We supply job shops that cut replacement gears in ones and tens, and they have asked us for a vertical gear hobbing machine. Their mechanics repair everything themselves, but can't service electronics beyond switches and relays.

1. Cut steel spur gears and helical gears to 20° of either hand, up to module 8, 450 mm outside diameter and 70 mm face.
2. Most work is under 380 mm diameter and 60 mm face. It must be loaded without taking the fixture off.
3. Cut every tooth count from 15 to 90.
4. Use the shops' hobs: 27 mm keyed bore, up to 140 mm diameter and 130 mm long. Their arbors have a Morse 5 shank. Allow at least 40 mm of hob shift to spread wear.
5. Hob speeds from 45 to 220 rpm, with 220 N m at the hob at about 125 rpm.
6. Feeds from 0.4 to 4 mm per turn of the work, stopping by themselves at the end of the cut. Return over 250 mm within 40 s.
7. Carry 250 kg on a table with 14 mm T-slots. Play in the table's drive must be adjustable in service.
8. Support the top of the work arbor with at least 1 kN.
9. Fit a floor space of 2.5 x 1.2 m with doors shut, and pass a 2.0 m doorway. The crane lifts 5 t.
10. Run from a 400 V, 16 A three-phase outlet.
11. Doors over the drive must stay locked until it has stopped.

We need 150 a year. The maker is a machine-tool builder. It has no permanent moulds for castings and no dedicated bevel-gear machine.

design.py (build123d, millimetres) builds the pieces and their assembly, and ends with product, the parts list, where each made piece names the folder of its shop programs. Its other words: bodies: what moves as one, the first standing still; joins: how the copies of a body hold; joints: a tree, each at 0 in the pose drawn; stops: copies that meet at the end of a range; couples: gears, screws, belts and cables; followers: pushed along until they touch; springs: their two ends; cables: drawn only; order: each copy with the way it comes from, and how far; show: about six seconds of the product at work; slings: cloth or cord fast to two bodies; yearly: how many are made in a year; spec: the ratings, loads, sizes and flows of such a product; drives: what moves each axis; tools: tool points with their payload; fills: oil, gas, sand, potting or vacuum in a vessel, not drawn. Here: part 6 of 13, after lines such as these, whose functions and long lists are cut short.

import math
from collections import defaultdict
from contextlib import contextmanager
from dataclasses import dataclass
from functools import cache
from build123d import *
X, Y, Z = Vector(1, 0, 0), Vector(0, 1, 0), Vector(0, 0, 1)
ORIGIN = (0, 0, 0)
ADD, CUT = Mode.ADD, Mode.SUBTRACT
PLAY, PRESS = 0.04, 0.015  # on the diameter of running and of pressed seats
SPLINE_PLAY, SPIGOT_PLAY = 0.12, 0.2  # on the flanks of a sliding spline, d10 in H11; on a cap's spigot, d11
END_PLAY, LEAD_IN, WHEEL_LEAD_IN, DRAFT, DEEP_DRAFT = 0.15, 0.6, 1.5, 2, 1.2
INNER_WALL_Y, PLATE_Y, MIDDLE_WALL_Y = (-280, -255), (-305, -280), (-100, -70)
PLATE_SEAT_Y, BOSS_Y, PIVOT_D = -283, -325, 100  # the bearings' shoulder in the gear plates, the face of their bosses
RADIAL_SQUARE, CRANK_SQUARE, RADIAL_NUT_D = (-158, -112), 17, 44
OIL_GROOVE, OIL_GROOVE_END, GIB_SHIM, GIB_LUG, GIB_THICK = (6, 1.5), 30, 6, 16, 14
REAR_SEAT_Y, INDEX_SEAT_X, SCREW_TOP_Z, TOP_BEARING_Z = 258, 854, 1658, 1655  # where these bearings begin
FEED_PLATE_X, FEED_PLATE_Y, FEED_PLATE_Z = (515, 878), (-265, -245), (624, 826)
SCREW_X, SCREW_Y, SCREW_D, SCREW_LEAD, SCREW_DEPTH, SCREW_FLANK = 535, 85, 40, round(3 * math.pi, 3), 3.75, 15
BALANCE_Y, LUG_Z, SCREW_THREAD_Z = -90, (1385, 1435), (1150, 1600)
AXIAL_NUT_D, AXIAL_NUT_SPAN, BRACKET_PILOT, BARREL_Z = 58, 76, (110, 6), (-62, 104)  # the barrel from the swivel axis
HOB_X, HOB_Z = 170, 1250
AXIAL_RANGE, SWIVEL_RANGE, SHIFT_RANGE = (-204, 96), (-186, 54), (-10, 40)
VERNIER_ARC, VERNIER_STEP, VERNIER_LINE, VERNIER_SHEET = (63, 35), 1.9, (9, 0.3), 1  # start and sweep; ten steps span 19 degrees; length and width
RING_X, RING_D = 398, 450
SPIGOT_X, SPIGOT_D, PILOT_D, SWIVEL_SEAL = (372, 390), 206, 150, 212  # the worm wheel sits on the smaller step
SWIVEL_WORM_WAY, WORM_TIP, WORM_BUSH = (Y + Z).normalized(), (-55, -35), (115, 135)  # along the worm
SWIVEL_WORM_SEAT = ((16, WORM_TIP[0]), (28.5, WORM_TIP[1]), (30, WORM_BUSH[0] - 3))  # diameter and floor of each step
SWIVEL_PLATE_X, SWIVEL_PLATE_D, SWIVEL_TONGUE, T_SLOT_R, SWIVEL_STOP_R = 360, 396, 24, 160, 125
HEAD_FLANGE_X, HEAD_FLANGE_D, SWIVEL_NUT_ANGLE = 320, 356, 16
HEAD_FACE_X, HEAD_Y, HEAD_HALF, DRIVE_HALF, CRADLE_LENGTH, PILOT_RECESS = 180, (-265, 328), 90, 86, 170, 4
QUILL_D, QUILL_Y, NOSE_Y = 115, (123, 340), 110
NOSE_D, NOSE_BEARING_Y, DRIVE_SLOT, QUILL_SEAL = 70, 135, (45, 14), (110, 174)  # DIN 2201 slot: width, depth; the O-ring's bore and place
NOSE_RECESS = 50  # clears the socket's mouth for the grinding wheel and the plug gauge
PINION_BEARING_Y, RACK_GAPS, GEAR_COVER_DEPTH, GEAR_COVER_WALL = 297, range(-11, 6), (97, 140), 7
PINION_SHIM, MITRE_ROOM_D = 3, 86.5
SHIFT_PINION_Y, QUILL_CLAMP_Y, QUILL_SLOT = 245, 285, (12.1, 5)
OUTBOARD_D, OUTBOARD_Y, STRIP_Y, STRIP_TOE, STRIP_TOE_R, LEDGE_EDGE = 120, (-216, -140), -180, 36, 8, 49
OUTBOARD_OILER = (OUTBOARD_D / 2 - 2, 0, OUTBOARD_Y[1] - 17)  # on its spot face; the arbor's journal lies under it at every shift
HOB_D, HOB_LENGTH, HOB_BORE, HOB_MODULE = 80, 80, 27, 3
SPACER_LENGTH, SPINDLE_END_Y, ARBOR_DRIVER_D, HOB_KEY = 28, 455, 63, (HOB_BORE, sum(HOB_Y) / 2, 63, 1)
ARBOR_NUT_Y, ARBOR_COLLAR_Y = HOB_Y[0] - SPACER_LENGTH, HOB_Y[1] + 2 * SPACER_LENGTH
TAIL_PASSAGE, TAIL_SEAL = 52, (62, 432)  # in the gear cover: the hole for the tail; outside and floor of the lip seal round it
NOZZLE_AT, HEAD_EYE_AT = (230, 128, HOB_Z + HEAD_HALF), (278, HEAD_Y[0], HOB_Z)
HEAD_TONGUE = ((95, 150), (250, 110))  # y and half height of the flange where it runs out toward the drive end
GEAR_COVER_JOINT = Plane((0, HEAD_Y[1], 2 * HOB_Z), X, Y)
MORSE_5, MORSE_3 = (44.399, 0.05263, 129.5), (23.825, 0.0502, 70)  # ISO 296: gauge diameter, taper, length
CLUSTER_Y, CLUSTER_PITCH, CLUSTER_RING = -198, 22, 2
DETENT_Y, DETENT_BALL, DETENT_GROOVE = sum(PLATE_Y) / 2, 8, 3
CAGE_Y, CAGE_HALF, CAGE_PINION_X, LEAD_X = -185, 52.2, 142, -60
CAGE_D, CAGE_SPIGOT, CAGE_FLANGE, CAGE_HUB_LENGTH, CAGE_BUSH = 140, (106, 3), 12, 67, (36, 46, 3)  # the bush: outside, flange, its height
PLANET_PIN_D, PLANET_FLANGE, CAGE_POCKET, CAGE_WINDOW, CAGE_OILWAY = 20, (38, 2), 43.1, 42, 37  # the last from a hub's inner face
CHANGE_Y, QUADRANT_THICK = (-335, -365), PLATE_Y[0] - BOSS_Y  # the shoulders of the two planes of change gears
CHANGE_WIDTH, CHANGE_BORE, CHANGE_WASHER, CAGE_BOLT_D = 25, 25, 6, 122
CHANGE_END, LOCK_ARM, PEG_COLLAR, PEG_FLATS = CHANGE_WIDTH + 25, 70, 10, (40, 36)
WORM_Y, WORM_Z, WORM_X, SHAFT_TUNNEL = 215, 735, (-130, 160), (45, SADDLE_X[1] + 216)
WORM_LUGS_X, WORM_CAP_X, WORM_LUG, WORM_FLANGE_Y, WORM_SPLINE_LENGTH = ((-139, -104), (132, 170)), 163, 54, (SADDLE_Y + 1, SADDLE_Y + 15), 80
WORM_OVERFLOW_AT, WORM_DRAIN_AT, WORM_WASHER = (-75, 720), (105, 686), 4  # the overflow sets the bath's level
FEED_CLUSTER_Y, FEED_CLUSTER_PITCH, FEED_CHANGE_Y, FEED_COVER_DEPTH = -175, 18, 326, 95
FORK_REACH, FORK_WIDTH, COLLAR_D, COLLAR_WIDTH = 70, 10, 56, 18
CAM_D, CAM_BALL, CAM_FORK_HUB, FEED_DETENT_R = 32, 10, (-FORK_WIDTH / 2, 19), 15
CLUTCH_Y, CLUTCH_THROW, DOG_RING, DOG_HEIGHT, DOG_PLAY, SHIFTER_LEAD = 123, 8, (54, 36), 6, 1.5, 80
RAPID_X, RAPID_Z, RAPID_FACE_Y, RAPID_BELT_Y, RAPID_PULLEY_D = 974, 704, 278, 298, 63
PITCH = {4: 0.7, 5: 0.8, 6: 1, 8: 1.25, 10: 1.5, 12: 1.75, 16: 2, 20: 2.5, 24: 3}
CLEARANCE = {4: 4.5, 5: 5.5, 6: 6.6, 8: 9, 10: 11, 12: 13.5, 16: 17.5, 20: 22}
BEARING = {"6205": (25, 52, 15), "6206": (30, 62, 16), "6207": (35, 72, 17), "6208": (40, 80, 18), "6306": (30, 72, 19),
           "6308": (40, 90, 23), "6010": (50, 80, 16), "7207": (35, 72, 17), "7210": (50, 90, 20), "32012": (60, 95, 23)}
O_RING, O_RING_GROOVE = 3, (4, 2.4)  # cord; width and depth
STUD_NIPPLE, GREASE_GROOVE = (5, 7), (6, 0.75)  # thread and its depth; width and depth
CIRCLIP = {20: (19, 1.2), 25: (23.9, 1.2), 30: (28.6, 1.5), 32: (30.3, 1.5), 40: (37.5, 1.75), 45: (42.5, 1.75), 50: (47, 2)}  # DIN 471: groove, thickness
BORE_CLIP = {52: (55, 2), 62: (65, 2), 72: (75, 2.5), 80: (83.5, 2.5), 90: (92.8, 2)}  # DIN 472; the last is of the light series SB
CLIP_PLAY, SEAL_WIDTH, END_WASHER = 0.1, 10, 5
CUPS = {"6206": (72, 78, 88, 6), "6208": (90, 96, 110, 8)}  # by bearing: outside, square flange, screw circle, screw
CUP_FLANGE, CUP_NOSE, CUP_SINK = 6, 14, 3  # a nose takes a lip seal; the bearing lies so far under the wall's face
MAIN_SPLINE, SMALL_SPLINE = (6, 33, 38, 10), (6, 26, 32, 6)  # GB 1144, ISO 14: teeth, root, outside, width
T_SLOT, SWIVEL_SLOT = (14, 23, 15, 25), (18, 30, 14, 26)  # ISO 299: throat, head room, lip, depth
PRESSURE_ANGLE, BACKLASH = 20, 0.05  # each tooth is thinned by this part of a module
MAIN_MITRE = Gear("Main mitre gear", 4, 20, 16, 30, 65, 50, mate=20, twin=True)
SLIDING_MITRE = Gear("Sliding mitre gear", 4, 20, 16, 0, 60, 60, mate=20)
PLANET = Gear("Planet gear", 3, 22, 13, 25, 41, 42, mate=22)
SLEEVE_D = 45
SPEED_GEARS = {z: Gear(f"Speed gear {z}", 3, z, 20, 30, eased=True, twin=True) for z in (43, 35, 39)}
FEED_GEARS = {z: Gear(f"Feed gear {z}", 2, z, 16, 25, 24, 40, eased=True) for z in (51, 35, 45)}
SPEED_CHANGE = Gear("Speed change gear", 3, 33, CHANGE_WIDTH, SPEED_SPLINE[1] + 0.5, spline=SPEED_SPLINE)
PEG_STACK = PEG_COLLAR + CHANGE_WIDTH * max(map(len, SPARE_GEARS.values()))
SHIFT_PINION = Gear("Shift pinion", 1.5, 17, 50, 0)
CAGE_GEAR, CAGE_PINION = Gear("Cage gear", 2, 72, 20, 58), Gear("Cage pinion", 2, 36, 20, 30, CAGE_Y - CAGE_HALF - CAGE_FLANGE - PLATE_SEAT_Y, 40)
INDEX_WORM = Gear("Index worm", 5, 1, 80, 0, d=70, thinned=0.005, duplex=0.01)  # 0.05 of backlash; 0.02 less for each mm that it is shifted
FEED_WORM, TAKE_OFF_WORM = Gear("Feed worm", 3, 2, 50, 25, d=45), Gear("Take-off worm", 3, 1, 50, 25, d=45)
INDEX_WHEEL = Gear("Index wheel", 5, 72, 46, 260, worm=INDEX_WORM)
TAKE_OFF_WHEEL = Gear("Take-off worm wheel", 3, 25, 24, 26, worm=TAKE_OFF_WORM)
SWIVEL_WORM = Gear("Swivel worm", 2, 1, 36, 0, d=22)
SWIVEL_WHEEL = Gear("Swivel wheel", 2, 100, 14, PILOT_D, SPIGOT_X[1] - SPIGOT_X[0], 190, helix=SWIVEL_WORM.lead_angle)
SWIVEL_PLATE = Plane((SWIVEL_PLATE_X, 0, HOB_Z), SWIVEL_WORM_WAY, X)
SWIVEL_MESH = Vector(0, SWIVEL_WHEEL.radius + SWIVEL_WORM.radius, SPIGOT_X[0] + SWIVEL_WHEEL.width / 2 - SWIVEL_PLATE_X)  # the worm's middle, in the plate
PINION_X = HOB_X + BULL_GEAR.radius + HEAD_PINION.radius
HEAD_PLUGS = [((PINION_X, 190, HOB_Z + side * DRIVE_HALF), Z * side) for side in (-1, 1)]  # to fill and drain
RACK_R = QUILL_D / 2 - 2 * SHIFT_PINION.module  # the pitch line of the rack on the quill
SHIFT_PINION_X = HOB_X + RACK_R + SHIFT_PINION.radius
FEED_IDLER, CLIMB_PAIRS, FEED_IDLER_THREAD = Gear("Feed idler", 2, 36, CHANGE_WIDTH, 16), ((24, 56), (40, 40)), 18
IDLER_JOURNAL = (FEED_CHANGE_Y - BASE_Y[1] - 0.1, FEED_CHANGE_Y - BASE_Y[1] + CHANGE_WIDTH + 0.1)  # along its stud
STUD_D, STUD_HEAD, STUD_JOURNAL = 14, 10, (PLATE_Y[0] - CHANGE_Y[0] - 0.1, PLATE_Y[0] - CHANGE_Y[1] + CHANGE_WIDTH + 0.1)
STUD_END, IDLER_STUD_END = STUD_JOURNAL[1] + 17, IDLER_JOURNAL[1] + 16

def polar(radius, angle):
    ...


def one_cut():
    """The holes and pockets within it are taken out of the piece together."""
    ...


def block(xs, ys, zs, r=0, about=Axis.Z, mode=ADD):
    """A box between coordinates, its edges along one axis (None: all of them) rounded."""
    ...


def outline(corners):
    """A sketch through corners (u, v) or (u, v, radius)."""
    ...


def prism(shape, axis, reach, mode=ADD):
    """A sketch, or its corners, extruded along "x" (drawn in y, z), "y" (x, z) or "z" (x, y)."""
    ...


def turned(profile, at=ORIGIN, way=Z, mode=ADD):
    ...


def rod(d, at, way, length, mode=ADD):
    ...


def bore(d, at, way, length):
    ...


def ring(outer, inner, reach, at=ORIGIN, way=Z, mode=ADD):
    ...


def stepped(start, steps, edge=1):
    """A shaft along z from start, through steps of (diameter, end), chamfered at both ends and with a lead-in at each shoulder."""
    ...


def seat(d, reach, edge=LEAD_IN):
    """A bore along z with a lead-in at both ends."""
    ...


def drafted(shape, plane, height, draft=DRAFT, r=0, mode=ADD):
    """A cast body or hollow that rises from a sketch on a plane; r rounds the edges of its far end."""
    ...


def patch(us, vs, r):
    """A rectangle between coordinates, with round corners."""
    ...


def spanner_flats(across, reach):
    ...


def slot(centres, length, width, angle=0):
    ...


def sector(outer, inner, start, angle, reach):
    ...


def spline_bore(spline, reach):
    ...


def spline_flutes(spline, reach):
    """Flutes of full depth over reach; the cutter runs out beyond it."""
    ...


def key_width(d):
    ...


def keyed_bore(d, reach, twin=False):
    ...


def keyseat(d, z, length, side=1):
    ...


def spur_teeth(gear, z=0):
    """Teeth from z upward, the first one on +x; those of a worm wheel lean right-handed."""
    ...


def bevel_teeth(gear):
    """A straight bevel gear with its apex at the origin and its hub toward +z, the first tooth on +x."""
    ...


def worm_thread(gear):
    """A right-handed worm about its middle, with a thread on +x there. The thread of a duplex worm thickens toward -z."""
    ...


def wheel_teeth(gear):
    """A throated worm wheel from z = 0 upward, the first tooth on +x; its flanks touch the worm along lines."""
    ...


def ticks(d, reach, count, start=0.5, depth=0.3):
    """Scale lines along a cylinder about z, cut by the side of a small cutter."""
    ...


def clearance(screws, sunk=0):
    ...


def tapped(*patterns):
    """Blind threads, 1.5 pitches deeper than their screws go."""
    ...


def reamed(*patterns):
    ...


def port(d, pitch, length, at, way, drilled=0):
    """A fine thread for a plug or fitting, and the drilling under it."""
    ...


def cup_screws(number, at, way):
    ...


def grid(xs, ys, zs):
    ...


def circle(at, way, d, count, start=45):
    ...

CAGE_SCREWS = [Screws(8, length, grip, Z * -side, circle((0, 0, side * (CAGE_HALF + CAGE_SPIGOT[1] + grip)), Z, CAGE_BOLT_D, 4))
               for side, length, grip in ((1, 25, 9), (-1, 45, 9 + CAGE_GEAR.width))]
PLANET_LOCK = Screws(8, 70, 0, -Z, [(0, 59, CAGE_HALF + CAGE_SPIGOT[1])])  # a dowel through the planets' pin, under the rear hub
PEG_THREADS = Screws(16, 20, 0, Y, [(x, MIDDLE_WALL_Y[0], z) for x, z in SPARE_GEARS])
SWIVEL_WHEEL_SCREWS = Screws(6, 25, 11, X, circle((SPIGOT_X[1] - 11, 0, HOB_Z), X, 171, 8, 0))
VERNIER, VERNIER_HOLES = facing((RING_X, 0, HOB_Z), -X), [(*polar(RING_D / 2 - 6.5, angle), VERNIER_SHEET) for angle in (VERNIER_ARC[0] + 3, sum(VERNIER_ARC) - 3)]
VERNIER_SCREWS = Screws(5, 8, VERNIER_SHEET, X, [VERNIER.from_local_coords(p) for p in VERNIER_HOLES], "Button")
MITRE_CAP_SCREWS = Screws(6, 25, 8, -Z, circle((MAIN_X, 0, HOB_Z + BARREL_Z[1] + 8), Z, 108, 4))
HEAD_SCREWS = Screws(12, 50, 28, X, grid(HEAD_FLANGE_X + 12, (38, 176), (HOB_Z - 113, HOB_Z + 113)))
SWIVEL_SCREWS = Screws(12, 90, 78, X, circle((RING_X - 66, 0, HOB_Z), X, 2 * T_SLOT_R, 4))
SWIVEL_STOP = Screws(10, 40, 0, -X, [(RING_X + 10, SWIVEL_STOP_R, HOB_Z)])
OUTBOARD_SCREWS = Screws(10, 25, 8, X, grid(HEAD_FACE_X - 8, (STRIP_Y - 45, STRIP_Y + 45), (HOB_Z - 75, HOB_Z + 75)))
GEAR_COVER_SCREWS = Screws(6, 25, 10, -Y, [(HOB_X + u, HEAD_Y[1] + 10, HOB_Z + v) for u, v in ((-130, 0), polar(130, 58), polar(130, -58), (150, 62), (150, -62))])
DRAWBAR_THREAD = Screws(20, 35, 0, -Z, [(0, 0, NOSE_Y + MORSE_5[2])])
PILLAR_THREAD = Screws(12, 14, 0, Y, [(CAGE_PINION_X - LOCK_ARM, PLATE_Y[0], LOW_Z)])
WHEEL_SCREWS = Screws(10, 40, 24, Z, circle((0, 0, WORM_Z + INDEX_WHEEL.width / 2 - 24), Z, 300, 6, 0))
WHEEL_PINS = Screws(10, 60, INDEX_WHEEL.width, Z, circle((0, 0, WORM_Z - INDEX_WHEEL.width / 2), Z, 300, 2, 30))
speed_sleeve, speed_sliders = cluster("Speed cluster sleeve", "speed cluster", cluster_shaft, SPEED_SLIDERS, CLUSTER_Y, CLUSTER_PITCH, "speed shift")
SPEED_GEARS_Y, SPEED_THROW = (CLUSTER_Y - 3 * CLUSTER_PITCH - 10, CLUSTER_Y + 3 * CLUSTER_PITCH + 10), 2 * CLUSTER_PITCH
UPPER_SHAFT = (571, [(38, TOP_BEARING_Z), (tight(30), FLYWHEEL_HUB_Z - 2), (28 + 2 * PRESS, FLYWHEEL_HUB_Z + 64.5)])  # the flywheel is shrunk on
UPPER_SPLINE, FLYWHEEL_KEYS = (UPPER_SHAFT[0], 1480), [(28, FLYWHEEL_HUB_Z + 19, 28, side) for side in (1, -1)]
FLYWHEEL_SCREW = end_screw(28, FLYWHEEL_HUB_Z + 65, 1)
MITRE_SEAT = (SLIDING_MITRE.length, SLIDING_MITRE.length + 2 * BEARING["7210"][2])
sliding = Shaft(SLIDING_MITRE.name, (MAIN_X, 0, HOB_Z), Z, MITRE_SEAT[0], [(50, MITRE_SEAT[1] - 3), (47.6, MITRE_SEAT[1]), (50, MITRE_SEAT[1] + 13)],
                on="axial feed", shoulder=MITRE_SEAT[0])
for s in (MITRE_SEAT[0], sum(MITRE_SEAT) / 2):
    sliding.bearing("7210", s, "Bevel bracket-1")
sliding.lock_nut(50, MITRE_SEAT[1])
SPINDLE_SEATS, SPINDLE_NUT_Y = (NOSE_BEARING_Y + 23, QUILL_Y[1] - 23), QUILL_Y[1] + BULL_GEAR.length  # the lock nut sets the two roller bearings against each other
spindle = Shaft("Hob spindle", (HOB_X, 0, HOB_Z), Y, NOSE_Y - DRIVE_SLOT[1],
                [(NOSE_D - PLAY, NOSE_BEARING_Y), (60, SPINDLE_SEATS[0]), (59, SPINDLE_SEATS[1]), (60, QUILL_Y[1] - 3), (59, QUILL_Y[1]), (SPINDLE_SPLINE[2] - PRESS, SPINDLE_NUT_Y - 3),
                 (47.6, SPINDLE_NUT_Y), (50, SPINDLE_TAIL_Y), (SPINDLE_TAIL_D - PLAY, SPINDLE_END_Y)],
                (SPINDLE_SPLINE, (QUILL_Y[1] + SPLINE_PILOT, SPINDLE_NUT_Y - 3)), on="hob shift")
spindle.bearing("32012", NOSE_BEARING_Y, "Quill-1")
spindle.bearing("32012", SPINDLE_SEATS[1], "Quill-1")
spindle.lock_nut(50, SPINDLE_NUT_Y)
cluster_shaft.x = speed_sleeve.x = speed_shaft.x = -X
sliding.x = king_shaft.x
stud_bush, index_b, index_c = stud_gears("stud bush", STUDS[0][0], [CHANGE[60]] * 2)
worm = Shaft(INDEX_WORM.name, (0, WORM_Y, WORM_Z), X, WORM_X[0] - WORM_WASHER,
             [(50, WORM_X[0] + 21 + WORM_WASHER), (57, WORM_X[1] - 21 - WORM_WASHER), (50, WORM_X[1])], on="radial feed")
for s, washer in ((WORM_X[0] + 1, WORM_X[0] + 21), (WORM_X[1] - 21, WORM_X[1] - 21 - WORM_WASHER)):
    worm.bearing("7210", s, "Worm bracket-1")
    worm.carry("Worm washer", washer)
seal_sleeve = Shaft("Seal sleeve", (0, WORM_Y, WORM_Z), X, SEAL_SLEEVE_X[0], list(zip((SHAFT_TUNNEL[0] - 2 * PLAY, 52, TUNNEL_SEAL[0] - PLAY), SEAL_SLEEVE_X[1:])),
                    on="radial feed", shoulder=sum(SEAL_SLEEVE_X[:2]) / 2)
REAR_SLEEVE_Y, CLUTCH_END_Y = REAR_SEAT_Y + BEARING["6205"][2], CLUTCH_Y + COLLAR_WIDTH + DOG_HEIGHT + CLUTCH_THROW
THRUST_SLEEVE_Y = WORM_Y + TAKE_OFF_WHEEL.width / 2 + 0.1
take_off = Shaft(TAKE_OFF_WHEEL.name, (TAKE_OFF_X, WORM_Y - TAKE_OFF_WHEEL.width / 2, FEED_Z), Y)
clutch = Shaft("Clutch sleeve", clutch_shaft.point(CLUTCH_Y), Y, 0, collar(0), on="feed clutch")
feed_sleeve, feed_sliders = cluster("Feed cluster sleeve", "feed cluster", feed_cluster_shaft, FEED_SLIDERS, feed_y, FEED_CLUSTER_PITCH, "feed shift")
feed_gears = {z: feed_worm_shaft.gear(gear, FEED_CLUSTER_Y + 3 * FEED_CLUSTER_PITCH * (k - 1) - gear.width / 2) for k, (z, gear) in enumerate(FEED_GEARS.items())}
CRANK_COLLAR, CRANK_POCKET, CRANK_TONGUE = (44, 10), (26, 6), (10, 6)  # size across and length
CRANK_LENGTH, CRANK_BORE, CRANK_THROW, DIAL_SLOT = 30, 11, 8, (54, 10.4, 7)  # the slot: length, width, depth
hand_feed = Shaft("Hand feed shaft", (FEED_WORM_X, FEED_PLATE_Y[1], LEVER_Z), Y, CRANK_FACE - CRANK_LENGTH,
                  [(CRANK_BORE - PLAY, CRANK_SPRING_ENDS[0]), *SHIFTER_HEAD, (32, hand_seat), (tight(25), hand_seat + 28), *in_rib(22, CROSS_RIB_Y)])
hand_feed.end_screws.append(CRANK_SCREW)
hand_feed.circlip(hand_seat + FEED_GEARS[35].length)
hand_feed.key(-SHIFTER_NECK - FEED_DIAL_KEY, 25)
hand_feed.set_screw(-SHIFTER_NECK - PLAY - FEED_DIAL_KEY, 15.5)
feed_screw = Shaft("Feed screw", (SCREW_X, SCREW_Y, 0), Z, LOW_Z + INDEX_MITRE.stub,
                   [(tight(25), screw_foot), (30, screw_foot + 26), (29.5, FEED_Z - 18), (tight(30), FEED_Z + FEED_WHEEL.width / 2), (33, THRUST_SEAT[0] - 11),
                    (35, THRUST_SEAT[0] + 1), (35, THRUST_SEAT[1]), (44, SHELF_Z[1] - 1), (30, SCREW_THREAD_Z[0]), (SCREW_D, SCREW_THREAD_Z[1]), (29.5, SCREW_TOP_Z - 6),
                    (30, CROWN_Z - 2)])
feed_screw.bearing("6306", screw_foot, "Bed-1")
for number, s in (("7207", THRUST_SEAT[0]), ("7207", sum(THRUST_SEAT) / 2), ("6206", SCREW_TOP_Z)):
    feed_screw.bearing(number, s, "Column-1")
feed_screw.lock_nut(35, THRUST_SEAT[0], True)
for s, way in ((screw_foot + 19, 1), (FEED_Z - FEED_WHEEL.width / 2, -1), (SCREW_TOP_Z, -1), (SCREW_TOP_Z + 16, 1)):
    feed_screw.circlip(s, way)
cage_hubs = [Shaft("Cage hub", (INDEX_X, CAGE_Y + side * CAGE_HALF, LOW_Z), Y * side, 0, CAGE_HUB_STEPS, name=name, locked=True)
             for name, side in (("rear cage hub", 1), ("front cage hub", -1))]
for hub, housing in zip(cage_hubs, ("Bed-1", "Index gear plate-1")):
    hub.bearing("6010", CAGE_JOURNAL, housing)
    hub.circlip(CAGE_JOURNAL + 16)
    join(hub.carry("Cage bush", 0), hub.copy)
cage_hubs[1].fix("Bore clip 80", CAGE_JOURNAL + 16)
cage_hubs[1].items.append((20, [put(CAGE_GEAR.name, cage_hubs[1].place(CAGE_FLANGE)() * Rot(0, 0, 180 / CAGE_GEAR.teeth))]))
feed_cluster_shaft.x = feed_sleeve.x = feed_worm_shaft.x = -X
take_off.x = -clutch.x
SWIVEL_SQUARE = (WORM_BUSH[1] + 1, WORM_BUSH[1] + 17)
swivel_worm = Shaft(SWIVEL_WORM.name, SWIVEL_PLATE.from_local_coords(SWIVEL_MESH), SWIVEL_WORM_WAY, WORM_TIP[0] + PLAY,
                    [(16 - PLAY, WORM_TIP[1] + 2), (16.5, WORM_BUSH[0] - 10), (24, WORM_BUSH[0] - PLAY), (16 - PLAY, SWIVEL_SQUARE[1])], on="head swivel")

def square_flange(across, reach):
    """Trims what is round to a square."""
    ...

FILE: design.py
def make_mitre_bearing_cap():
    """Its rim catches the oil that drips from the top of the column."""
    spigot, flange = MITRE_SEAT[1] - BARREL_Z[1], MITRE_CAP_SCREWS.grip
    with BuildPart() as cap:
        stepped(spigot, [(90 - PLAY, 0), (124, flange), (96, 20)], LEAD_IN)
        turned([(0, spigot), (39, spigot), (39, flange), (45, 20), (0, 20)], mode=CUT)
        bore(CLEARANCE[6], circle(ORIGIN, Z, 108, 4), Z, flange)
    return cap.part


def swivel_plate_outline():
    tongue = outline([tuple(SWIVEL_PLATE.to_local_coords(Vector(0, y, HOB_Z + side * half)))[:2] for side in (-1, 1) for y, half in HEAD_TONGUE[::side]])
    with BuildSketch() as shape:
        Circle(SWIVEL_PLATE_D / 2)
        add(tongue)
        fillet(shape.vertices().filter_by(lambda corner: math.isclose(math.hypot(corner.X, corner.Y), SWIVEL_PLATE_D / 2)), 12)
    return shape.sketch


def make_swivel_plate():
    thick, rim = RING_X - SWIVEL_PLATE_X, SWIVEL_PLATE_D / 2
    with BuildPart() as plate:
        rod(SWIVEL_PLATE_D, ORIGIN, Z, thick)
        prism(swivel_plate_outline(), "z", (0, SWIVEL_TONGUE))
        seat(PILOT_D, (0, thick))
        bore(SPIGOT_D, (0, 0, thick), -Z, RING_X - SPIGOT_X[0] + 1)
        bore(CLEARANCE[12], circle(ORIGIN, Z, 2 * T_SLOT_R, 4, 0), Z, thick)
        for holes in (HEAD_SCREWS, SWIVEL_STOP):
            bore(holes.d, [SWIVEL_PLATE.to_local_coords(Vector(SWIVEL_PLATE_X, y, z)) for _, y, z in holes.points], Z, thick)
        bore(8, circle((0, 0, thick), Z, 2 * T_SLOT_R, 4, SWIVEL_NUT_ANGLE / 2), -Z, 21)  # for the pins that take the nuts round
        for d, start in SWIVEL_WORM_SEAT:
            bore(d, SWIVEL_MESH + X * start, X, rim - start)
        with one_cut():
            for degree in range(5):  # every fifth line is longer
                ticks(SWIVEL_PLATE_D, (thick - (3.5 if degree else 5.5), thick), 72, degree / 5, 0.12)
    return plate.part


def vernier_lines():
    """Both ends of each line; the zero stands at the top."""
    r = SWIVEL_PLATE_D / 2
    return [[polar(radius, 90 - k * VERNIER_STEP) for radius in (r, r + VERNIER_LINE[0] + 4 * (k % 5 == 0))] for k in range(11)]


def make_swivel_vernier():
    """It reads the head's angle to 0.1 degree."""
    with BuildPart() as vernier:
        sector(RING_D - 1, SWIVEL_PLATE_D + 0.6, *VERNIER_ARC, (0, VERNIER_SHEET))
        for inner, outer in vernier_lines():
            line = slot([(Vector(inner) + Vector(outer)) / 2], math.dist(inner, outer), VERNIER_LINE[1], X.get_angle(Vector(inner)))
            prism(line, "z", (VERNIER_SHEET - 0.3, VERNIER_SHEET), CUT)
        bore(CLEARANCE[VERNIER_SCREWS.d], VERNIER_HOLES, -Z, VERNIER_SHEET)
    return vernier.part


def make_swivel_wheel():
    holes = [(p.Y, p.Z - HOB_Z, 0) for p in SWIVEL_WHEEL_SCREWS.points]
    with BuildPart() as wheel:
        spur_teeth(SWIVEL_WHEEL)
        rod(SWIVEL_WHEEL.hub, ORIGIN, Z, SWIVEL_WHEEL.length)
        with one_cut():
            seat(SWIVEL_WHEEL.bore, SWIVEL_WHEEL.seat)
            bore(CLEARANCE[6], holes, Z, SWIVEL_WHEEL.length)
            bore(11, holes, Z, SWIVEL_WHEEL.length - SWIVEL_WHEEL_SCREWS.grip)
    return wheel.part


def swivel_worm_piece(body):
    with BuildPart() as piece:
        body(SWIVEL_WORM)
        stepped(swivel_worm.start, swivel_worm.steps)
        square_flange(12, SWIVEL_SQUARE)  # takes the key
    return piece.part


def make_swivel_worm():
    return swivel_worm_piece(worm_thread)


def make_swivel_worm_bush():
    """It is screwed in until the worm has no end play, and set with locking compound."""
    length = WORM_BUSH[1] - WORM_BUSH[0]
    with BuildPart() as bush:
        add(spacer(30, 16, length))
        bore(3, circle((0, 0, length), Z, 22.5, 2, 0), -Z, 5)
    return bush.part


def make_swivel_nut():
    throat, head, lip, depth = SWIVEL_SLOT
    with BuildPart() as nut:
        for width, reach in ((throat, (1, lip)), (head, (lip, depth - 0.5))):
            sector(2 * T_SLOT_R + width - 0.6, 2 * T_SLOT_R - width + 0.6, -SWIVEL_NUT_ANGLE / 4, SWIVEL_NUT_ANGLE, reach)
        bore(12, (T_SLOT_R, 0, 0), Z, depth)
        bore(8.2, (*polar(T_SLOT_R, SWIVEL_NUT_ANGLE / 2), 0), Z, 12)  # a pin of the swivel plate takes it along
    return nut.part


def gear_case_shape(inset):
    big, small = 122 - inset, 52 - inset
    lean = math.degrees(math.acos((big - small) / (PINION_X - HOB_X)))
    corners = [(HOB_X + u, HOB_Z + v) for u, v in (polar(big, lean), polar(big, -lean))] + [(PINION_X + u, HOB_Z + v) for u, v in (polar(small, -lean), polar(small, lean))]
    web = outline(corners)
    with BuildSketch() as shape:
        add(web)
        for x, r in ((HOB_X, big), (PINION_X, small)):
            with Locations((x, HOB_Z)):
                Circle(r)
    return shape.sketch


@cache
def head_casting():
    low, high = HOB_Z - DRIVE_HALF, HOB_Z + DRIVE_HALF
    with BuildPart() as casting:
        rod(HEAD_FLANGE_D, (HEAD_FLANGE_X, 0, HOB_Z), X, SWIVEL_PLATE_X - HEAD_FLANGE_X)
        prism([(y, HOB_Z + side * half) for side in (-1, 1) for y, half in HEAD_TONGUE[::side]], "x", (HEAD_FLANGE_X, SWIVEL_PLATE_X))
        prism([(HEAD_FACE_X, HEAD_Y[0]), (308, HEAD_Y[0], 6), (308, -150, 5), (335, -150), (335, 150), (HEAD_FACE_X, 150)], "z", (HOB_Z - HEAD_HALF, HOB_Z + HEAD_HALF))
        prism([(HOB_X, low), (SWIVEL_PLATE_X, low, 10), (SWIVEL_PLATE_X, high, 10), (HOB_X, high)], "y", (150, HEAD_Y[1]))
        turned([(0, 150), (72, 150), (88, 185, 30), (88, HEAD_Y[1]), (0, HEAD_Y[1])], (HOB_X, 0, HOB_Z), Y)
        prism(gear_case_shape(0), "y", (HEAD_Y[1] - 20, HEAD_Y[1]))
        rod(22, [(x, HEAD_Y[1], z) for x, _, z in GEAR_COVER_SCREWS.points], -Y, 20)
        bore(164, (HOB_X, -100, HOB_Z), Y, 250)  # room for a hob of 160
        bore(OUTBOARD_D - 8, (HOB_X, HEAD_Y[0], HOB_Z), Y, CRADLE_LENGTH)
        bore(QUILL_D - 9, (HOB_X, 0, HOB_Z), Y, HEAD_Y[1])
        bore(82, (PINION_X, HEAD_Y[1], HOB_Z), -Y, HEAD_Y[1] - 15)
        turned([(0, 0), (49, 0), (49, 70, 8), (0, 70)], (SWIVEL_PLATE_X, 0, HOB_Z), -X, CUT)  # room for the mitre gears
    return casting.part


def head_pilot():
    """It centres the head in the swivel plate: radius and x."""
    r, x = (PILOT_D - PLAY) / 2, SWIVEL_PLATE_X
    return [(66, x), (r, x), (r, x + 4), (r - 1, x + 5), (66, x + 5)]


def pinion_clip_groove():
    return PINION_BEARING_Y + 23, PINION_BEARING_Y + 23 + BORE_CLIP[90][1] + CLIP_PLAY


def make_hob_head():
    with BuildPart() as head:
        add(head_casting())
        turned(head_pilot(), (0, 0, HOB_Z), X)
        bore(2 * head_pilot()[0][0], (SWIVEL_PLATE_X, 0, HOB_Z), -X, PILOT_RECESS)
        bore(OUTBOARD_D, (HOB_X, HEAD_Y[0], HOB_Z), Y, CRADLE_LENGTH)
        bore(QUILL_D, (HOB_X, 0, HOB_Z), Y, HEAD_Y[1])
        bore(MITRE_ROOM_D, (PINION_X, HEAD_Y[1], HOB_Z), -Y, HEAD_Y[1] - 15)
        bore(90, (PINION_X, HEAD_Y[1], HOB_Z), -Y, HEAD_Y[1] - MAIN_MITRE.length + PINION_SHIM)
        ring(BORE_CLIP[90][0], 88, pinion_clip_groove(), (PINION_X, 0, HOB_Z), Y, CUT)
        port(27, 1.5, 15, HEAD_EYE_AT, Y)
        bore(20, HEAD_EYE_AT, Y, 290)  # from the oil eye to the bath
        bore(30, (SHIFT_PINION_X, SHIFT_PINION_Y, HOB_Z - 25), Z, 120)
        bore(16, (SHIFT_PINION_X, SHIFT_PINION_Y, HOB_Z), -Z, 90)
        bore(12, (HOB_X, QUILL_CLAMP_Y, HOB_Z), Z, 90)
        port(12, PITCH[12], 17, NOZZLE_AT, -Z)
        for at, way in HEAD_PLUGS:
            port(16, 1.5, 15, at, -way, 50)
        clearance(SWIVEL_SCREWS, 12)
        clearance(HEAD_SCREWS, 12)
        tapped(OUTBOARD_SCREWS, GEAR_COVER_SCREWS)
    return head.part


def gear_cover_outside():
    case, nose = GEAR_COVER_DEPTH
    with BuildPart() as outside:
        drafted(gear_case_shape(0), GEAR_COVER_JOINT, case, DEEP_DRAFT, 10)
        turned([(0, 0), (11, 0), (10.5, GEAR_COVER_SCREWS.grip), (0, GEAR_COVER_SCREWS.grip)], [(x, HEAD_Y[1], z) for x, _, z in GEAR_COVER_SCREWS.points], Y)
        turned([(0, case - 1), (54, case - 1), (54, case), (47, case, 5), (46, nose, 12), (0, nose)], (HOB_X, HEAD_Y[1], HOB_Z), Y)
    return outside.part


def gear_cover_core():
    case, floor = GEAR_COVER_DEPTH[0], TAIL_SEAL[1] - HEAD_Y[1] - 3
    with BuildPart() as core:
        drafted(gear_case_shape(GEAR_COVER_WALL), GEAR_COVER_JOINT, case - GEAR_COVER_WALL, DEEP_DRAFT, 3)
        turned([(0, 0), (42, 0), (38, floor, 3), (0, floor)], (HOB_X, HEAD_Y[1], HOB_Z), Y)
    return core.part


def make_head_gear_cover():
    with BuildPart() as cover:
        add(gear_cover_outside())
        add(gear_cover_core(), mode=CUT)
        bore(TAIL_PASSAGE, (HOB_X, HEAD_Y[1], HOB_Z), Y, GEAR_COVER_DEPTH[1])
        bore(TAIL_SEAL[0], (HOB_X, TAIL_SEAL[1], HOB_Z), Y, GEAR_COVER_DEPTH[1])
        clearance(GEAR_COVER_SCREWS)
    return cover.part


def outboard_section():
    r, (a, b) = (OUTBOARD_D - PLAY) / 2, OUTBOARD_Y
    return [(0, a), (46, a), (r, a + 14, 12), (r, b - 1), (r - 1, b), (0, b)]


def make_outboard_bearing():
    """Its two ledges stand just proud of the head's face, so that the clamp strips draw it into its cradle."""
    with BuildPart() as bearing:
        turned(outboard_section())
        seat(46, OUTBOARD_Y)
        for side in (-1, 1):
            ledge = patch((side * LEDGE_EDGE, side * OUTBOARD_D), (STRIP_Y - STRIP_TOE / 2, STRIP_Y + STRIP_TOE / 2), STRIP_TOE_R)
            prism(ledge, "x", (HOB_X - HEAD_FACE_X + PLAY, OUTBOARD_D), CUT)
        bore(18, OUTBOARD_OILER, X, 2)
        port(8, 1, 10, OUTBOARD_OILER, -X, OUTBOARD_OILER[0])
    return bearing.part


def make_outboard_bush():
    """Its bore is turned larger by what the press fit closes it."""
    length, oiler, (width, depth) = OUTBOARD_Y[1] - OUTBOARD_Y[0], OUTBOARD_OILER[2] - OUTBOARD_Y[0], OIL_GROOVE
    with BuildPart() as bush:
        add(spacer(46 + 3 * PRESS, 22 + 2 * PRESS, length))
        bore(22 + 2 * depth, (0, 0, oiler - width / 2), Z, width)
        bore(4, (0, 0, oiler), X, 24)  # oil hole
    return bush.part


def make_clamp_strip():
    toe = STRIP_TOE / 2 - END_PLAY
    with BuildPart() as strip:
        half = [(85, 15, 3), (85, -12, 3), (toe, -12, 3), (toe, -25, STRIP_TOE_R)]
        prism(half + [(-x, y, r) for x, y, r in half[::-1]], "z", (0, OUTBOARD_SCREWS.grip))
        bore(CLEARANCE[10], grid((-45, 45), 0, 0), Z, OUTBOARD_SCREWS.grip)
    return strip.part


def rack_flat():
    pitch = math.pi * SHIFT_PINION.module
    return [round(SHIFT_PINION_Y + k * pitch) for k in (RACK_GAPS[0] - 1, RACK_GAPS[-1] + 1)]


def make_quill():
    m, slope, (width, depth) = SHIFT_PINION.module, math.tan(math.radians(PRESSURE_ANGLE)), QUILL_SLOT
    (a, b), (front, rear), (seal, seal_y), r = QUILL_Y, SPINDLE_SEATS, QUILL_SEAL, BEARING["32012"][1] / 2
    with BuildPart() as quill:
        stepped(a, [(QUILL_D - PLAY, b)], 1.5)
        with one_cut():
            turned([(0, a), (r + 1, a), (r, a + 1), (r, front), (42, front), (42, rear), (r, rear), (r, b - 1), (r + 1, b), (0, b)], mode=CUT)
            ring(QUILL_D, seal, (seal_y, seal_y + O_RING_GROOVE[0]), mode=CUT)
            for k in RACK_GAPS:
                z, half = SHIFT_PINION_Y + k * math.pi * m, (math.pi / 4 + BACKLASH / 2) * m
                prism([(RACK_R + h * m, z + side * (half + h * m * slope)) for h, side in ((-1.25, -1), (1, -1), (1, 1), (-1.25, 1))], "y", 30, CUT)
            block((RACK_R + m, QUILL_D), 30, rack_flat(), mode=CUT)
            prism(slot([(0, QUILL_CLAMP_Y - sum(SHIFT_RANGE) / 2)], SHIFT_RANGE[1] - SHIFT_RANGE[0] + width, width, 90), "y", (depth - QUILL_D / 2, -QUILL_D), CUT)
    return quill.part


def morse_5():
    gauge, taper, length = MORSE_5
    return [(gauge / 2, NOSE_Y), ((gauge - taper * length) / 2, NOSE_Y + length)]


def spindle_bore():
    r, end = morse_5()[1]
    return [*morse_5(), (r, end + 6), (CLEARANCE[20] / 2, end + 6), (CLEARANCE[20] / 2, SPINDLE_END_Y)]


def make_hob_spindle():
    with BuildPart() as piece:
        add(shaft_piece(spindle))
        with one_cut():
            turned([(0, NOSE_Y), *spindle_bore(), (0, SPINDLE_END_Y)], mode=CUT)
            bore(NOSE_RECESS, (0, 0, spindle.start), Z, DRIVE_SLOT[1])
            block(NOSE_D, DRIVE_SLOT[0] / 2 + PLAY, (spindle.start, NOSE_Y), mode=CUT)  # drives the arbor by its flats
    return piece.part


def arbor_shank():
    """ISO 296: the shank stands out 6.5 from the gauge line."""
    gauge, taper, _ = MORSE_5
    return [((gauge + taper * 6.5) / 2, NOSE_Y - 6.5), morse_5()[1]]


def make_hob_arbor():
    (_, neck), (_, end) = arbor_shank()
    with BuildPart() as arbor:
        stepped(OUTBOARD_Y[0] + 2, [(22 - PLAY, ARBOR_NUT_Y - 24), (24, ARBOR_NUT_Y + 3), (HOB_BORE - PRESS, ARBOR_COLLAR_Y), (42, spindle.start - 6), (ARBOR_DRIVER_D, neck)])
        turned([(0, neck), *arbor_shank(), (0, end)])
        spanner_flats(DRIVE_SLOT[0], (ARBOR_COLLAR_Y, neck))
        tapped(DRAWBAR_THREAD)
        keyseat(*HOB_KEY)
    return arbor.part


def make_drawbar():
    with BuildPart() as bar:
        stepped(morse_5()[1][1] - DRAWBAR_THREAD.length - SPINDLE_END_Y, [(20, 0), (32, 5), (27, 20)])
        with BuildSketch() as corners:
            Circle(16)
            RegularPolygon(12, 6, major_radius=False, mode=CUT)
        prism(corners.sketch, "z", (5, 20), CUT)
    return bar.part


def make_arbor_spacer():
    with BuildPart() as collar:
        stepped(0, [(40, SPACER_LENGTH)], LEAD_IN)
        keyed_bore(HOB_BORE, (0, SPACER_LENGTH))  # DIN 138
    return collar.part


def shift_pinion_shank():
    with BuildPart() as shank:
        stepped(-104, [(12, -89), (9.4, -DRIVE_HALF - END_PLAY), (16 - PLAY, -SHIFT_PINION.width / 2), (20, 45), (30 - PLAY, 70), (16, 86)])
        square_flange(12, (70, 86))  # takes the key
    return shank.part


def make_shift_pinion():
    with BuildPart() as pinion:
        spur_teeth(SHIFT_PINION, -SHIFT_PINION.width / 2)
        add(shift_pinion_shank())
    return pinion.part


# ---------------------------------------------------------------- transmission
def shaft_piece(shaft, edge=1):
    with BuildPart() as piece:
        stepped(shaft.start, shaft.steps, edge)
        for d, reach in shaft.grooves:
            ring(d + 2, CIRCLIP[d][0], reach, mode=CUT)
        if shaft.spline:
            spline_flutes(*shaft.spline)
        for place in shaft.keyseats:
            keyseat(*place)
        tapped(*shaft.end_screws)
    return piece.part


def gear_piece(gear):
    with BuildPart() as piece, one_cut():
        (bevel_teeth if gear.mate else worm_thread if gear.d else wheel_teeth if gear.worm else spur_teeth)(gear)
        if gear.hub and not gear.mate:
            rod(gear.hub, ORIGIN, Z, gear.length)
        if gear.spline:
            spline_bore(gear.spline, gear.seat)
        else:
            keyed_bore(gear.bore, gear.seat, gear.twin)
    return piece.part


def sleeve_piece(sleeve):
    with BuildPart() as piece:
        add(shaft_piece(sleeve, LEAD_IN))
        spline_bore(SMALL_SPLINE, (sleeve.start, sleeve.steps[-1][1]))
    return piece.part


def spacer(outer, inner, length, edge=LEAD_IN):
    edge = min(edge, length / 4)
    with BuildPart() as piece:
        stepped(0, [(outer, length)], edge)
        seat(inner, (0, length), edge)
    return piece.part


def make_end_washer_m8():
    return spacer(32, CLEARANCE[8], END_WASHER)


def make_end_washer_m10():
    return spacer(38, CLEARANCE[10], END_WASHER)


def make_change_gear_washer():
    return spacer(38, 17, CHANGE_WASHER)


def make_cluster_ring():
    return plain_ring(54, SLEEVE_D + 0.4, CLUSTER_RING)


def make_speed_gear_spacer():
    return spacer(40, 30.2, 3 * CLUSTER_PITCH - SPEED_GEARS[35].width)


def make_speed_shaft_spacer():
    return spacer(40, 30.2, SPEED_GEARS_Y[0] - PLATE_SEAT_Y)


def bearing_cup(number, top=CUP_FLANGE):
    (_, outside, width), (body, square, screw_circle, screw) = BEARING[number], CUPS[number]
    r, floor, (groove, thick) = outside / 2, -CUP_SINK - width, BORE_CLIP[outside]
    with BuildPart() as cup:
        stepped(floor - 4, [(body - PLAY / 2, 0), (screw_circle + 2 * screw + 2, CUP_FLANGE)] + [(body, top)] * (top > CUP_FLANGE))
        square_flange(square, (0, CUP_FLANGE))
        turned([(0, floor - 4), (r - 4, floor - 4), (r - 4, floor), (r, floor), (r, top - 1), (r + 1, top), (0, top)], mode=CUT)
        bore(groove, (0, 0, -CUP_SINK), Z, thick + CLIP_PLAY)
        clearance(cup_screws(number, ORIGIN, Z))
    return cup.part


def make_bearing_cup_62():
    return bearing_cup("6206")


def make_sealed_cup_62():
    return bearing_cup("6206", CUP_NOSE)


def make_bearing_cup_80():
    return bearing_cup("6208")


def make_speed_cluster_sleeve():
    return sleeve_piece(speed_sleeve)


def make_feed_cluster_sleeve():
    return sleeve_piece(feed_sleeve)

def dogs(low):
    """Three driving dogs on a collar; each flank lines up with one across the bore, so that a cutter passes straight through."""
    with BuildPart() as crown:
        ring(*DOG_RING, (low, low + DOG_HEIGHT))
        for k in range(3):
            prism(Rot(0, 0, 120 * k + 60) * Pos(-2 * DOG_PLAY, 0) * outline([(0, 0), polar(COLLAR_D, -30), polar(COLLAR_D, 30)]), "z", (low, low + DOG_HEIGHT), CUT)
    add(crown.part)


def make_clutch_sleeve():
    with BuildPart() as sleeve:
        add(sleeve_piece(clutch))
        dogs(COLLAR_WIDTH)
    return sleeve.part


def make_take_off_worm_wheel():
    hub = CLUTCH_END_Y - take_off.at.Y
    with BuildPart() as wheel:
        wheel_teeth(TAKE_OFF_WHEEL)
        rod(COLLAR_D, (0, 0, hub), Z, -hub)
        dogs(hub - DOG_HEIGHT)
        seat(TAKE_OFF_WHEEL.bore, (hub, TAKE_OFF_WHEEL.width))
    return wheel.part


def make_distance_sleeve():
    """It is waisted where the rapid belt passes."""
    length = FEED_CHANGE_Y - REAR_SLEEVE_Y
    with BuildPart() as sleeve:
        add(spacer(32 - PLAY, 25 + PLAY, length))
        ring(32, 29, (RAPID_BELT_Y - REAR_SLEEVE_Y + 2, length - 6), mode=CUT)
    return sleeve.part


def make_pulley_sleeve():
    return spacer(32 - PLAY, 25 + PLAY, RAPID_BELT_Y - REAR_SLEEVE_Y)


def make_feed_shaft_spacer():
    return spacer(32, 25.2, feed_gears[51].s - FEED_PLATE_Y[1])


def make_feed_gear_spacer():
    return spacer(32, 25.2, 3 * FEED_CLUSTER_PITCH - FEED_GEARS[35].length)


def make_feed_worm_spacer():
    return spacer(32, 26, REAR_SEAT_Y - SCREW_Y - FEED_WORM.width / 2)


def make_thrust_sleeve():
    length = REAR_SEAT_Y - THRUST_SLEEVE_Y
    with BuildPart() as sleeve:
        stepped(0, [(50, 6), (32, length)], LEAD_IN)
        seat(25 + PLAY, (0, length))
    return sleeve.part


def barrel_cam(shaft, ball, places):
    """The left-handed groove runs on a little past the first and the last place; each place has a seat for the detent's ball."""
    top, over, r = math.degrees(math.atan2(shaft.x.cross(Z).Y, shaft.x.Z)), 2, CAM_BALL / 2 + PLAY
    path = Pos(0, 0, ball - over) * Rot(0, 0, top + over * 360 / SHIFTER_LEAD) * Edge.make_helix(SHIFTER_LEAD, places[-1] + 2 * over, CAM_D / 2, lefthand=True)
    with BuildSketch(Plane(path @ 0, z_dir=path % 0)) as section:
        Circle(r)
    with BuildPart() as cam:
        add(shaft_piece(shaft))
        with Locations(path @ 0, path @ 1):
            Sphere(r + 0.2, mode=CUT)
        sweep(section.sketch, path, is_frenet=True, mode=CUT)
        with Locations([(*polar(FEED_DETENT_R + 0.5, top - place * 360 / SHIFTER_LEAD), (FEED_PLATE_Y[0] - FEED_PLATE_Y[1]) / 2) for place in places]):
            Sphere(DETENT_BALL / 2 + 0.5, mode=CUT)
    return cam.part


def make_feed_screw():
    """Its stub trapezoidal thread has a lead of 3 pi, so that the lead gears come out in whole numbers."""
    (low, high), r, slope = SCREW_THREAD_Z, SCREW_D / 2, math.tan(math.radians(SCREW_FLANK))
    corners = [(r + h, side * (SCREW_LEAD / 4 + (h + SCREW_DEPTH / 2) * slope)) for h, side in ((-SCREW_DEPTH, -1), (0.5, -1), (0.5, 1), (-SCREW_DEPTH, 1))]
    section = Plane.XZ * outline(corners)
    with BuildPart() as groove:
        sweep(section, Edge.make_helix(SCREW_LEAD, SCREW_LEAD, r), is_frenet=True)
    with BuildPart() as screw:
        add(shaft_piece(feed_screw))
        with Locations([(0, 0, low + k * SCREW_LEAD) for k in range(-1, math.ceil((high - low) / SCREW_LEAD) + 1)]):
            add(groove.part, (0, 0, 45), mode=CUT)
    return screw.part


def make_hand_feed_shaft():
    return shaft_piece(hand_feed, 0.3)


def make_crank_dog():
    (width, height), (pocket, floor) = CRANK_TONGUE, CRANK_POCKET
    with BuildPart() as sleeve:
        stepped(-height, [CRANK_COLLAR, (22, CRANK_LENGTH)])
        square_flange(CRANK_SQUARE, (CRANK_COLLAR[1], CRANK_LENGTH))
        for side in (-1, 1):
            block((side * width / 2, side * CRANK_COLLAR[0]), CRANK_COLLAR[0], (-height, 0), mode=CUT)
        bore(CRANK_BORE, ORIGIN, Z, CRANK_LENGTH)
        bore(pocket, (0, 0, -height), Z, height + floor)
    return sleeve.part


def sliding_mitre_shank():
    with BuildPart() as shank:
        stepped(sliding.start - 2, sliding.steps)
    return shank.part


def make_sliding_mitre_gear():
    with BuildPart() as gear:
        bevel_teeth(SLIDING_MITRE)
        add(sliding_mitre_shank())
        spline_bore(MAIN_SPLINE, (0, sliding.steps[-1][1]))
    return gear.part


def make_planet_gear():
    with BuildPart() as gear:
        bevel_teeth(PLANET)
        seat(PLANET.bore, PLANET.seat)
    return gear.part


def index_worm(body):
    """It slides along the splined index shaft as the saddle moves."""
    with BuildPart() as piece:
        body(INDEX_WORM)
        stepped(worm.start, worm.steps)
        with one_cut():
            bore(34, (0, 0, worm.start), Z, WORM_X[1] - worm.start - WORM_SPLINE_LENGTH)
            spline_bore(SMALL_SPLINE, (WORM_X[1] - WORM_SPLINE_LENGTH, WORM_X[1]))
    return piece.part


def make_index_worm():
    return index_worm(worm_thread)


def make_worm_washer():
    """A thinner one at the drive end and a thicker one at the other shift the duplex worm and take up its backlash."""
    return spacer(59, 50.2, WORM_WASHER)


def make_seal_sleeve():
    """It slides on the index shaft's splines and wipes them, and gives the saddle's lip seal a round track."""
    return sleeve_piece(seal_sleeve)


def make_take_off_worm():
    return gear_piece(TAKE_OFF_WORM)


def make_index_wheel():
    with BuildPart() as wheel, one_cut():
        wheel_teeth(INDEX_WHEEL)
        seat(INDEX_WHEEL.bore, INDEX_WHEEL.seat, WHEEL_LEAD_IN)
        bore(WHEEL_PINS.d, [(p.X, p.Y, 0) for p in WHEEL_PINS.points], Z, INDEX_WHEEL.width)
        holes = [(p.X, p.Y, 0) for p in WHEEL_SCREWS.points]
        bore(CLEARANCE[10], holes, Z, INDEX_WHEEL.width)
        bore(18, holes, Z, INDEX_WHEEL.width - WHEEL_SCREWS.grip)
    return wheel.part


def make_upper_vertical_shaft():
    with BuildPart() as shaft:
        stepped(*UPPER_SHAFT)
        spline_flutes(MAIN_SPLINE, UPPER_SPLINE)
        for place in FLYWHEEL_KEYS:
            keyseat(*place)
        tapped(FLYWHEEL_SCREW)
    return shaft.part


def make_spline_coupling():
    with BuildPart() as sleeve:
        stepped(0, [(56, 90)])
        spline_bore(MAIN_SPLINE, (0, 90))
        bore(8, (0, 0, 22), X, 30)
    return sleeve.part


def make_differential_cage():
    with BuildPart() as cage:
        half = CAGE_HALF + CAGE_SPIGOT[1]
        stepped(-half, [(CAGE_D, half)])
        block(CAGE_POCKET, CAGE_POCKET, half, 21, mode=CUT)
        bore(PLANET_PIN_D, (0, -CAGE_D / 2, 0), Y, CAGE_D)
        bore(CAGE_WINDOW, (-CAGE_D / 2, 0, 0), X, CAGE_D)  # the oil jet fills the cage up to these windows
        for side in (-1, 1):
            bore(CAGE_SPIGOT[0], (0, 0, side * CAGE_HALF), Z * side, CAGE_SPIGOT[1])
        tapped(*CAGE_SCREWS)
        reamed(PLANET_LOCK)
    return cage.part


def make_cage_hub():
    bush, flange, height = CAGE_BUSH
    with BuildPart() as hub:
        add(shaft_piece(cage_hubs[0], LEAD_IN))
        seat(bush, (height, CAGE_HUB_LENGTH))
        bore(flange + 0.5, ORIGIN, Z, height)
        bore(CLEARANCE[8], circle(ORIGIN, Z, CAGE_BOLT_D, 4), Z, CAGE_FLANGE)
        bore(8, (0, -CAGE_D / 2, CAGE_OILWAY), Y, CAGE_D)  # oil to the bush
    return hub.part


def make_cage_bush():
    """Its flange takes the thrust of a sun gear. Its bore is turned larger by what the press fit closes it."""
    outside, flange, height = CAGE_BUSH
    with BuildPart() as bush:
        stepped(0, [(flange, height), (outside + 3 * PRESS, CAGE_HUB_LENGTH)], LEAD_IN)
        seat(30 + PLAY, (0, CAGE_HUB_LENGTH))
        bore(6, (0, -flange / 2, CAGE_OILWAY), Y, flange)  # oil hole
    return bush.part


def make_planet_bush():
    """Its flange takes the thrust of a planet. Its bore is turned larger by what the press fit closes it."""
    (front, back), (flange, height) = PLANET.seat, PLANET_FLANGE
    with BuildPart() as bush:
        stepped(front, [(PLANET.bore + 3 * PRESS, back), (flange, back + height)], LEAD_IN)
        seat(PLANET_PIN_D + PLAY, (front, back + height))
    return bush.part


def make_cage_gear():
    with BuildPart() as gear:
        spur_teeth(CAGE_GEAR)
        seat(CAGE_GEAR.bore, CAGE_GEAR.seat)
        bore(CLEARANCE[8], circle(ORIGIN, Z, CAGE_BOLT_D, 4, 45 - 180 / CAGE_GEAR.teeth), Z, CAGE_GEAR.width)
    return gear.part


def make_planet_pin():
    with BuildPart() as pin:
        stepped(1 - CAGE_D / 2, [(PLANET_PIN_D - PLAY, CAGE_D / 2 - 1)])
        bore(PLANET_LOCK.d + 0.3, (0, -PLANET_PIN_D, PLANET_LOCK.points[0][1]), Y, 2 * PLANET_PIN_D)
    return pin.part


def make_cage_lock_arm():
    with BuildPart() as arm:
        prism(slot([(LOCK_ARM / 2, 0)], LOCK_ARM + 44, 44), "z", (0, CHANGE_WIDTH))
        keyed_bore(CHANGE_BORE, (0, CHANGE_WIDTH))
        bore(12, (LOCK_ARM, 0, 0), Z, CHANGE_WIDTH)
    return arm.part


def make_lock_pillar():
    height = PLATE_Y[0] - CHANGE_Y[1] - 1
    with BuildPart() as pillar:
        stepped(-PILLAR_THREAD.length, [(12, -3), (9.4, 0), (24, height), (12 - PLAY, height + CHANGE_WIDTH)])
        spanner_flats(19, (height - 14, height))
    return pillar.part


def make_gear_peg():
    with BuildPart() as peg:
        stepped(-PEG_THREADS.length, [(16, -4), (13, 0), (PEG_FLATS[0], PEG_COLLAR), (CHANGE_BORE - SPIGOT_PLAY, PEG_STACK - CHANGE_WIDTH - 1),
                                      (SPEED_CHANGE.bore - SPIGOT_PLAY, PEG_STACK - 1), (16, PEG_STACK + CHANGE_END - CHANGE_WIDTH)])
        spanner_flats(PEG_FLATS[1], (0, PEG_COLLAR))
    return peg.part


def make_feed_idler():
    with BuildPart() as gear:
        spur_teeth(FEED_IDLER)
        seat(FEED_IDLER.bore, FEED_IDLER.seat)
    return gear.part


def grease_depth(journal, end):
    return end - sum(journal) / 2 + 3


def grease_way(d, journal, end):
    """From a nipple in a stud's end to a groove round the middle of its journal."""
    (size, depth), (width, deep), middle = STUD_NIPPLE, GREASE_GROOVE, sum(journal) / 2
    port(size, PITCH[size], depth, (0, 0, end), -Z, grease_depth(journal, end))
    ring(d, d - 2 * deep, (middle - width / 2, middle + width / 2), mode=CUT)
    bore(2.5, (0, 0, middle), Y, d)


def make_feed_idler_stud():
    shoulder, end = IDLER_JOURNAL
    with BuildPart() as stud:
        stepped(-FEED_IDLER_THREAD, [(12, -3), (9.4, 0), (24, shoulder), (FEED_IDLER.bore - PLAY, end), (10, IDLER_STUD_END)], LEAD_IN)
        grease_way(FEED_IDLER.bore, IDLER_JOURNAL, IDLER_STUD_END)
        spanner_flats(22, (shoulder - 14, shoulder))
    return stud.part


def make_quadrant_stud():
    with BuildPart() as stud:
        stepped(1, [(32, STUD_HEAD), (16, STUD_JOURNAL[0]), (STUD_D - PLAY, STUD_JOURNAL[1]), (10, STUD_END)], LEAD_IN)
        grease_way(STUD_D, STUD_JOURNAL, STUD_END)
        spanner_flats(24, (1, STUD_HEAD))
    return stud.part


def make_stud_nut():
    height = STUD_JOURNAL[0] - QUADRANT_THICK
    with BuildPart() as nut:
        stepped(0, [(40, height)], LEAD_IN)
        spanner_flats(36, (4, height))
        bore(16, ORIGIN, Z, height)
    return nut.part


def stud_bush_section():
    """Round with a key of its own; the cutter runs out beside the key."""
    d, key = CHANGE_BORE - PLAY, key_width(CHANGE_BORE) - PLAY
    with BuildSketch() as section:
        Circle(d / 2)
        Rectangle(CHANGE_BORE / 2 + 3, key, align=(Align.MIN, Align.CENTER))
        with Locations(*((CHANGE_BORE / 2 - 0.5, side * (key / 2 + 4.2)) for side in (-1, 1))):
            Circle(4.2, mode=CUT)
    return section.sketch


def make_stud_bush():
    (_, front), (collar_d, rear), (_, end) = stud_bush.steps
    with BuildPart() as bush:
        prism(stud_bush_section(), "z", (stud_bush.start, end))
        rod(collar_d, (0, 0, front), Z, rear - front)
        seat(STUD_D, (stud_bush.start, end))
    return bush.part


def shift_fork(reach, hub, bore_d):
    """It lies in the groove of a sleeve about z, and hangs from a rod at reach."""
    with BuildPart() as fork:
        prism([(-32, 4, 3), (32, 4, 3), (32, -25, 20), (18, -reach - 5), (-18, -reach - 5), (-32, -25, 20)], "z", FORK_WIDTH / 2)
        rod(38, (0, -reach, hub[0]), Z, hub[1] - hub[0])
        prism(slot([(0, 20)], SLEEVE_D + 41, SLEEVE_D + 1, 90), "z", FORK_WIDTH, CUT)
        bore(bore_d, (0, -reach, hub[0]), Z, hub[1] - hub[0])
    return fork.part
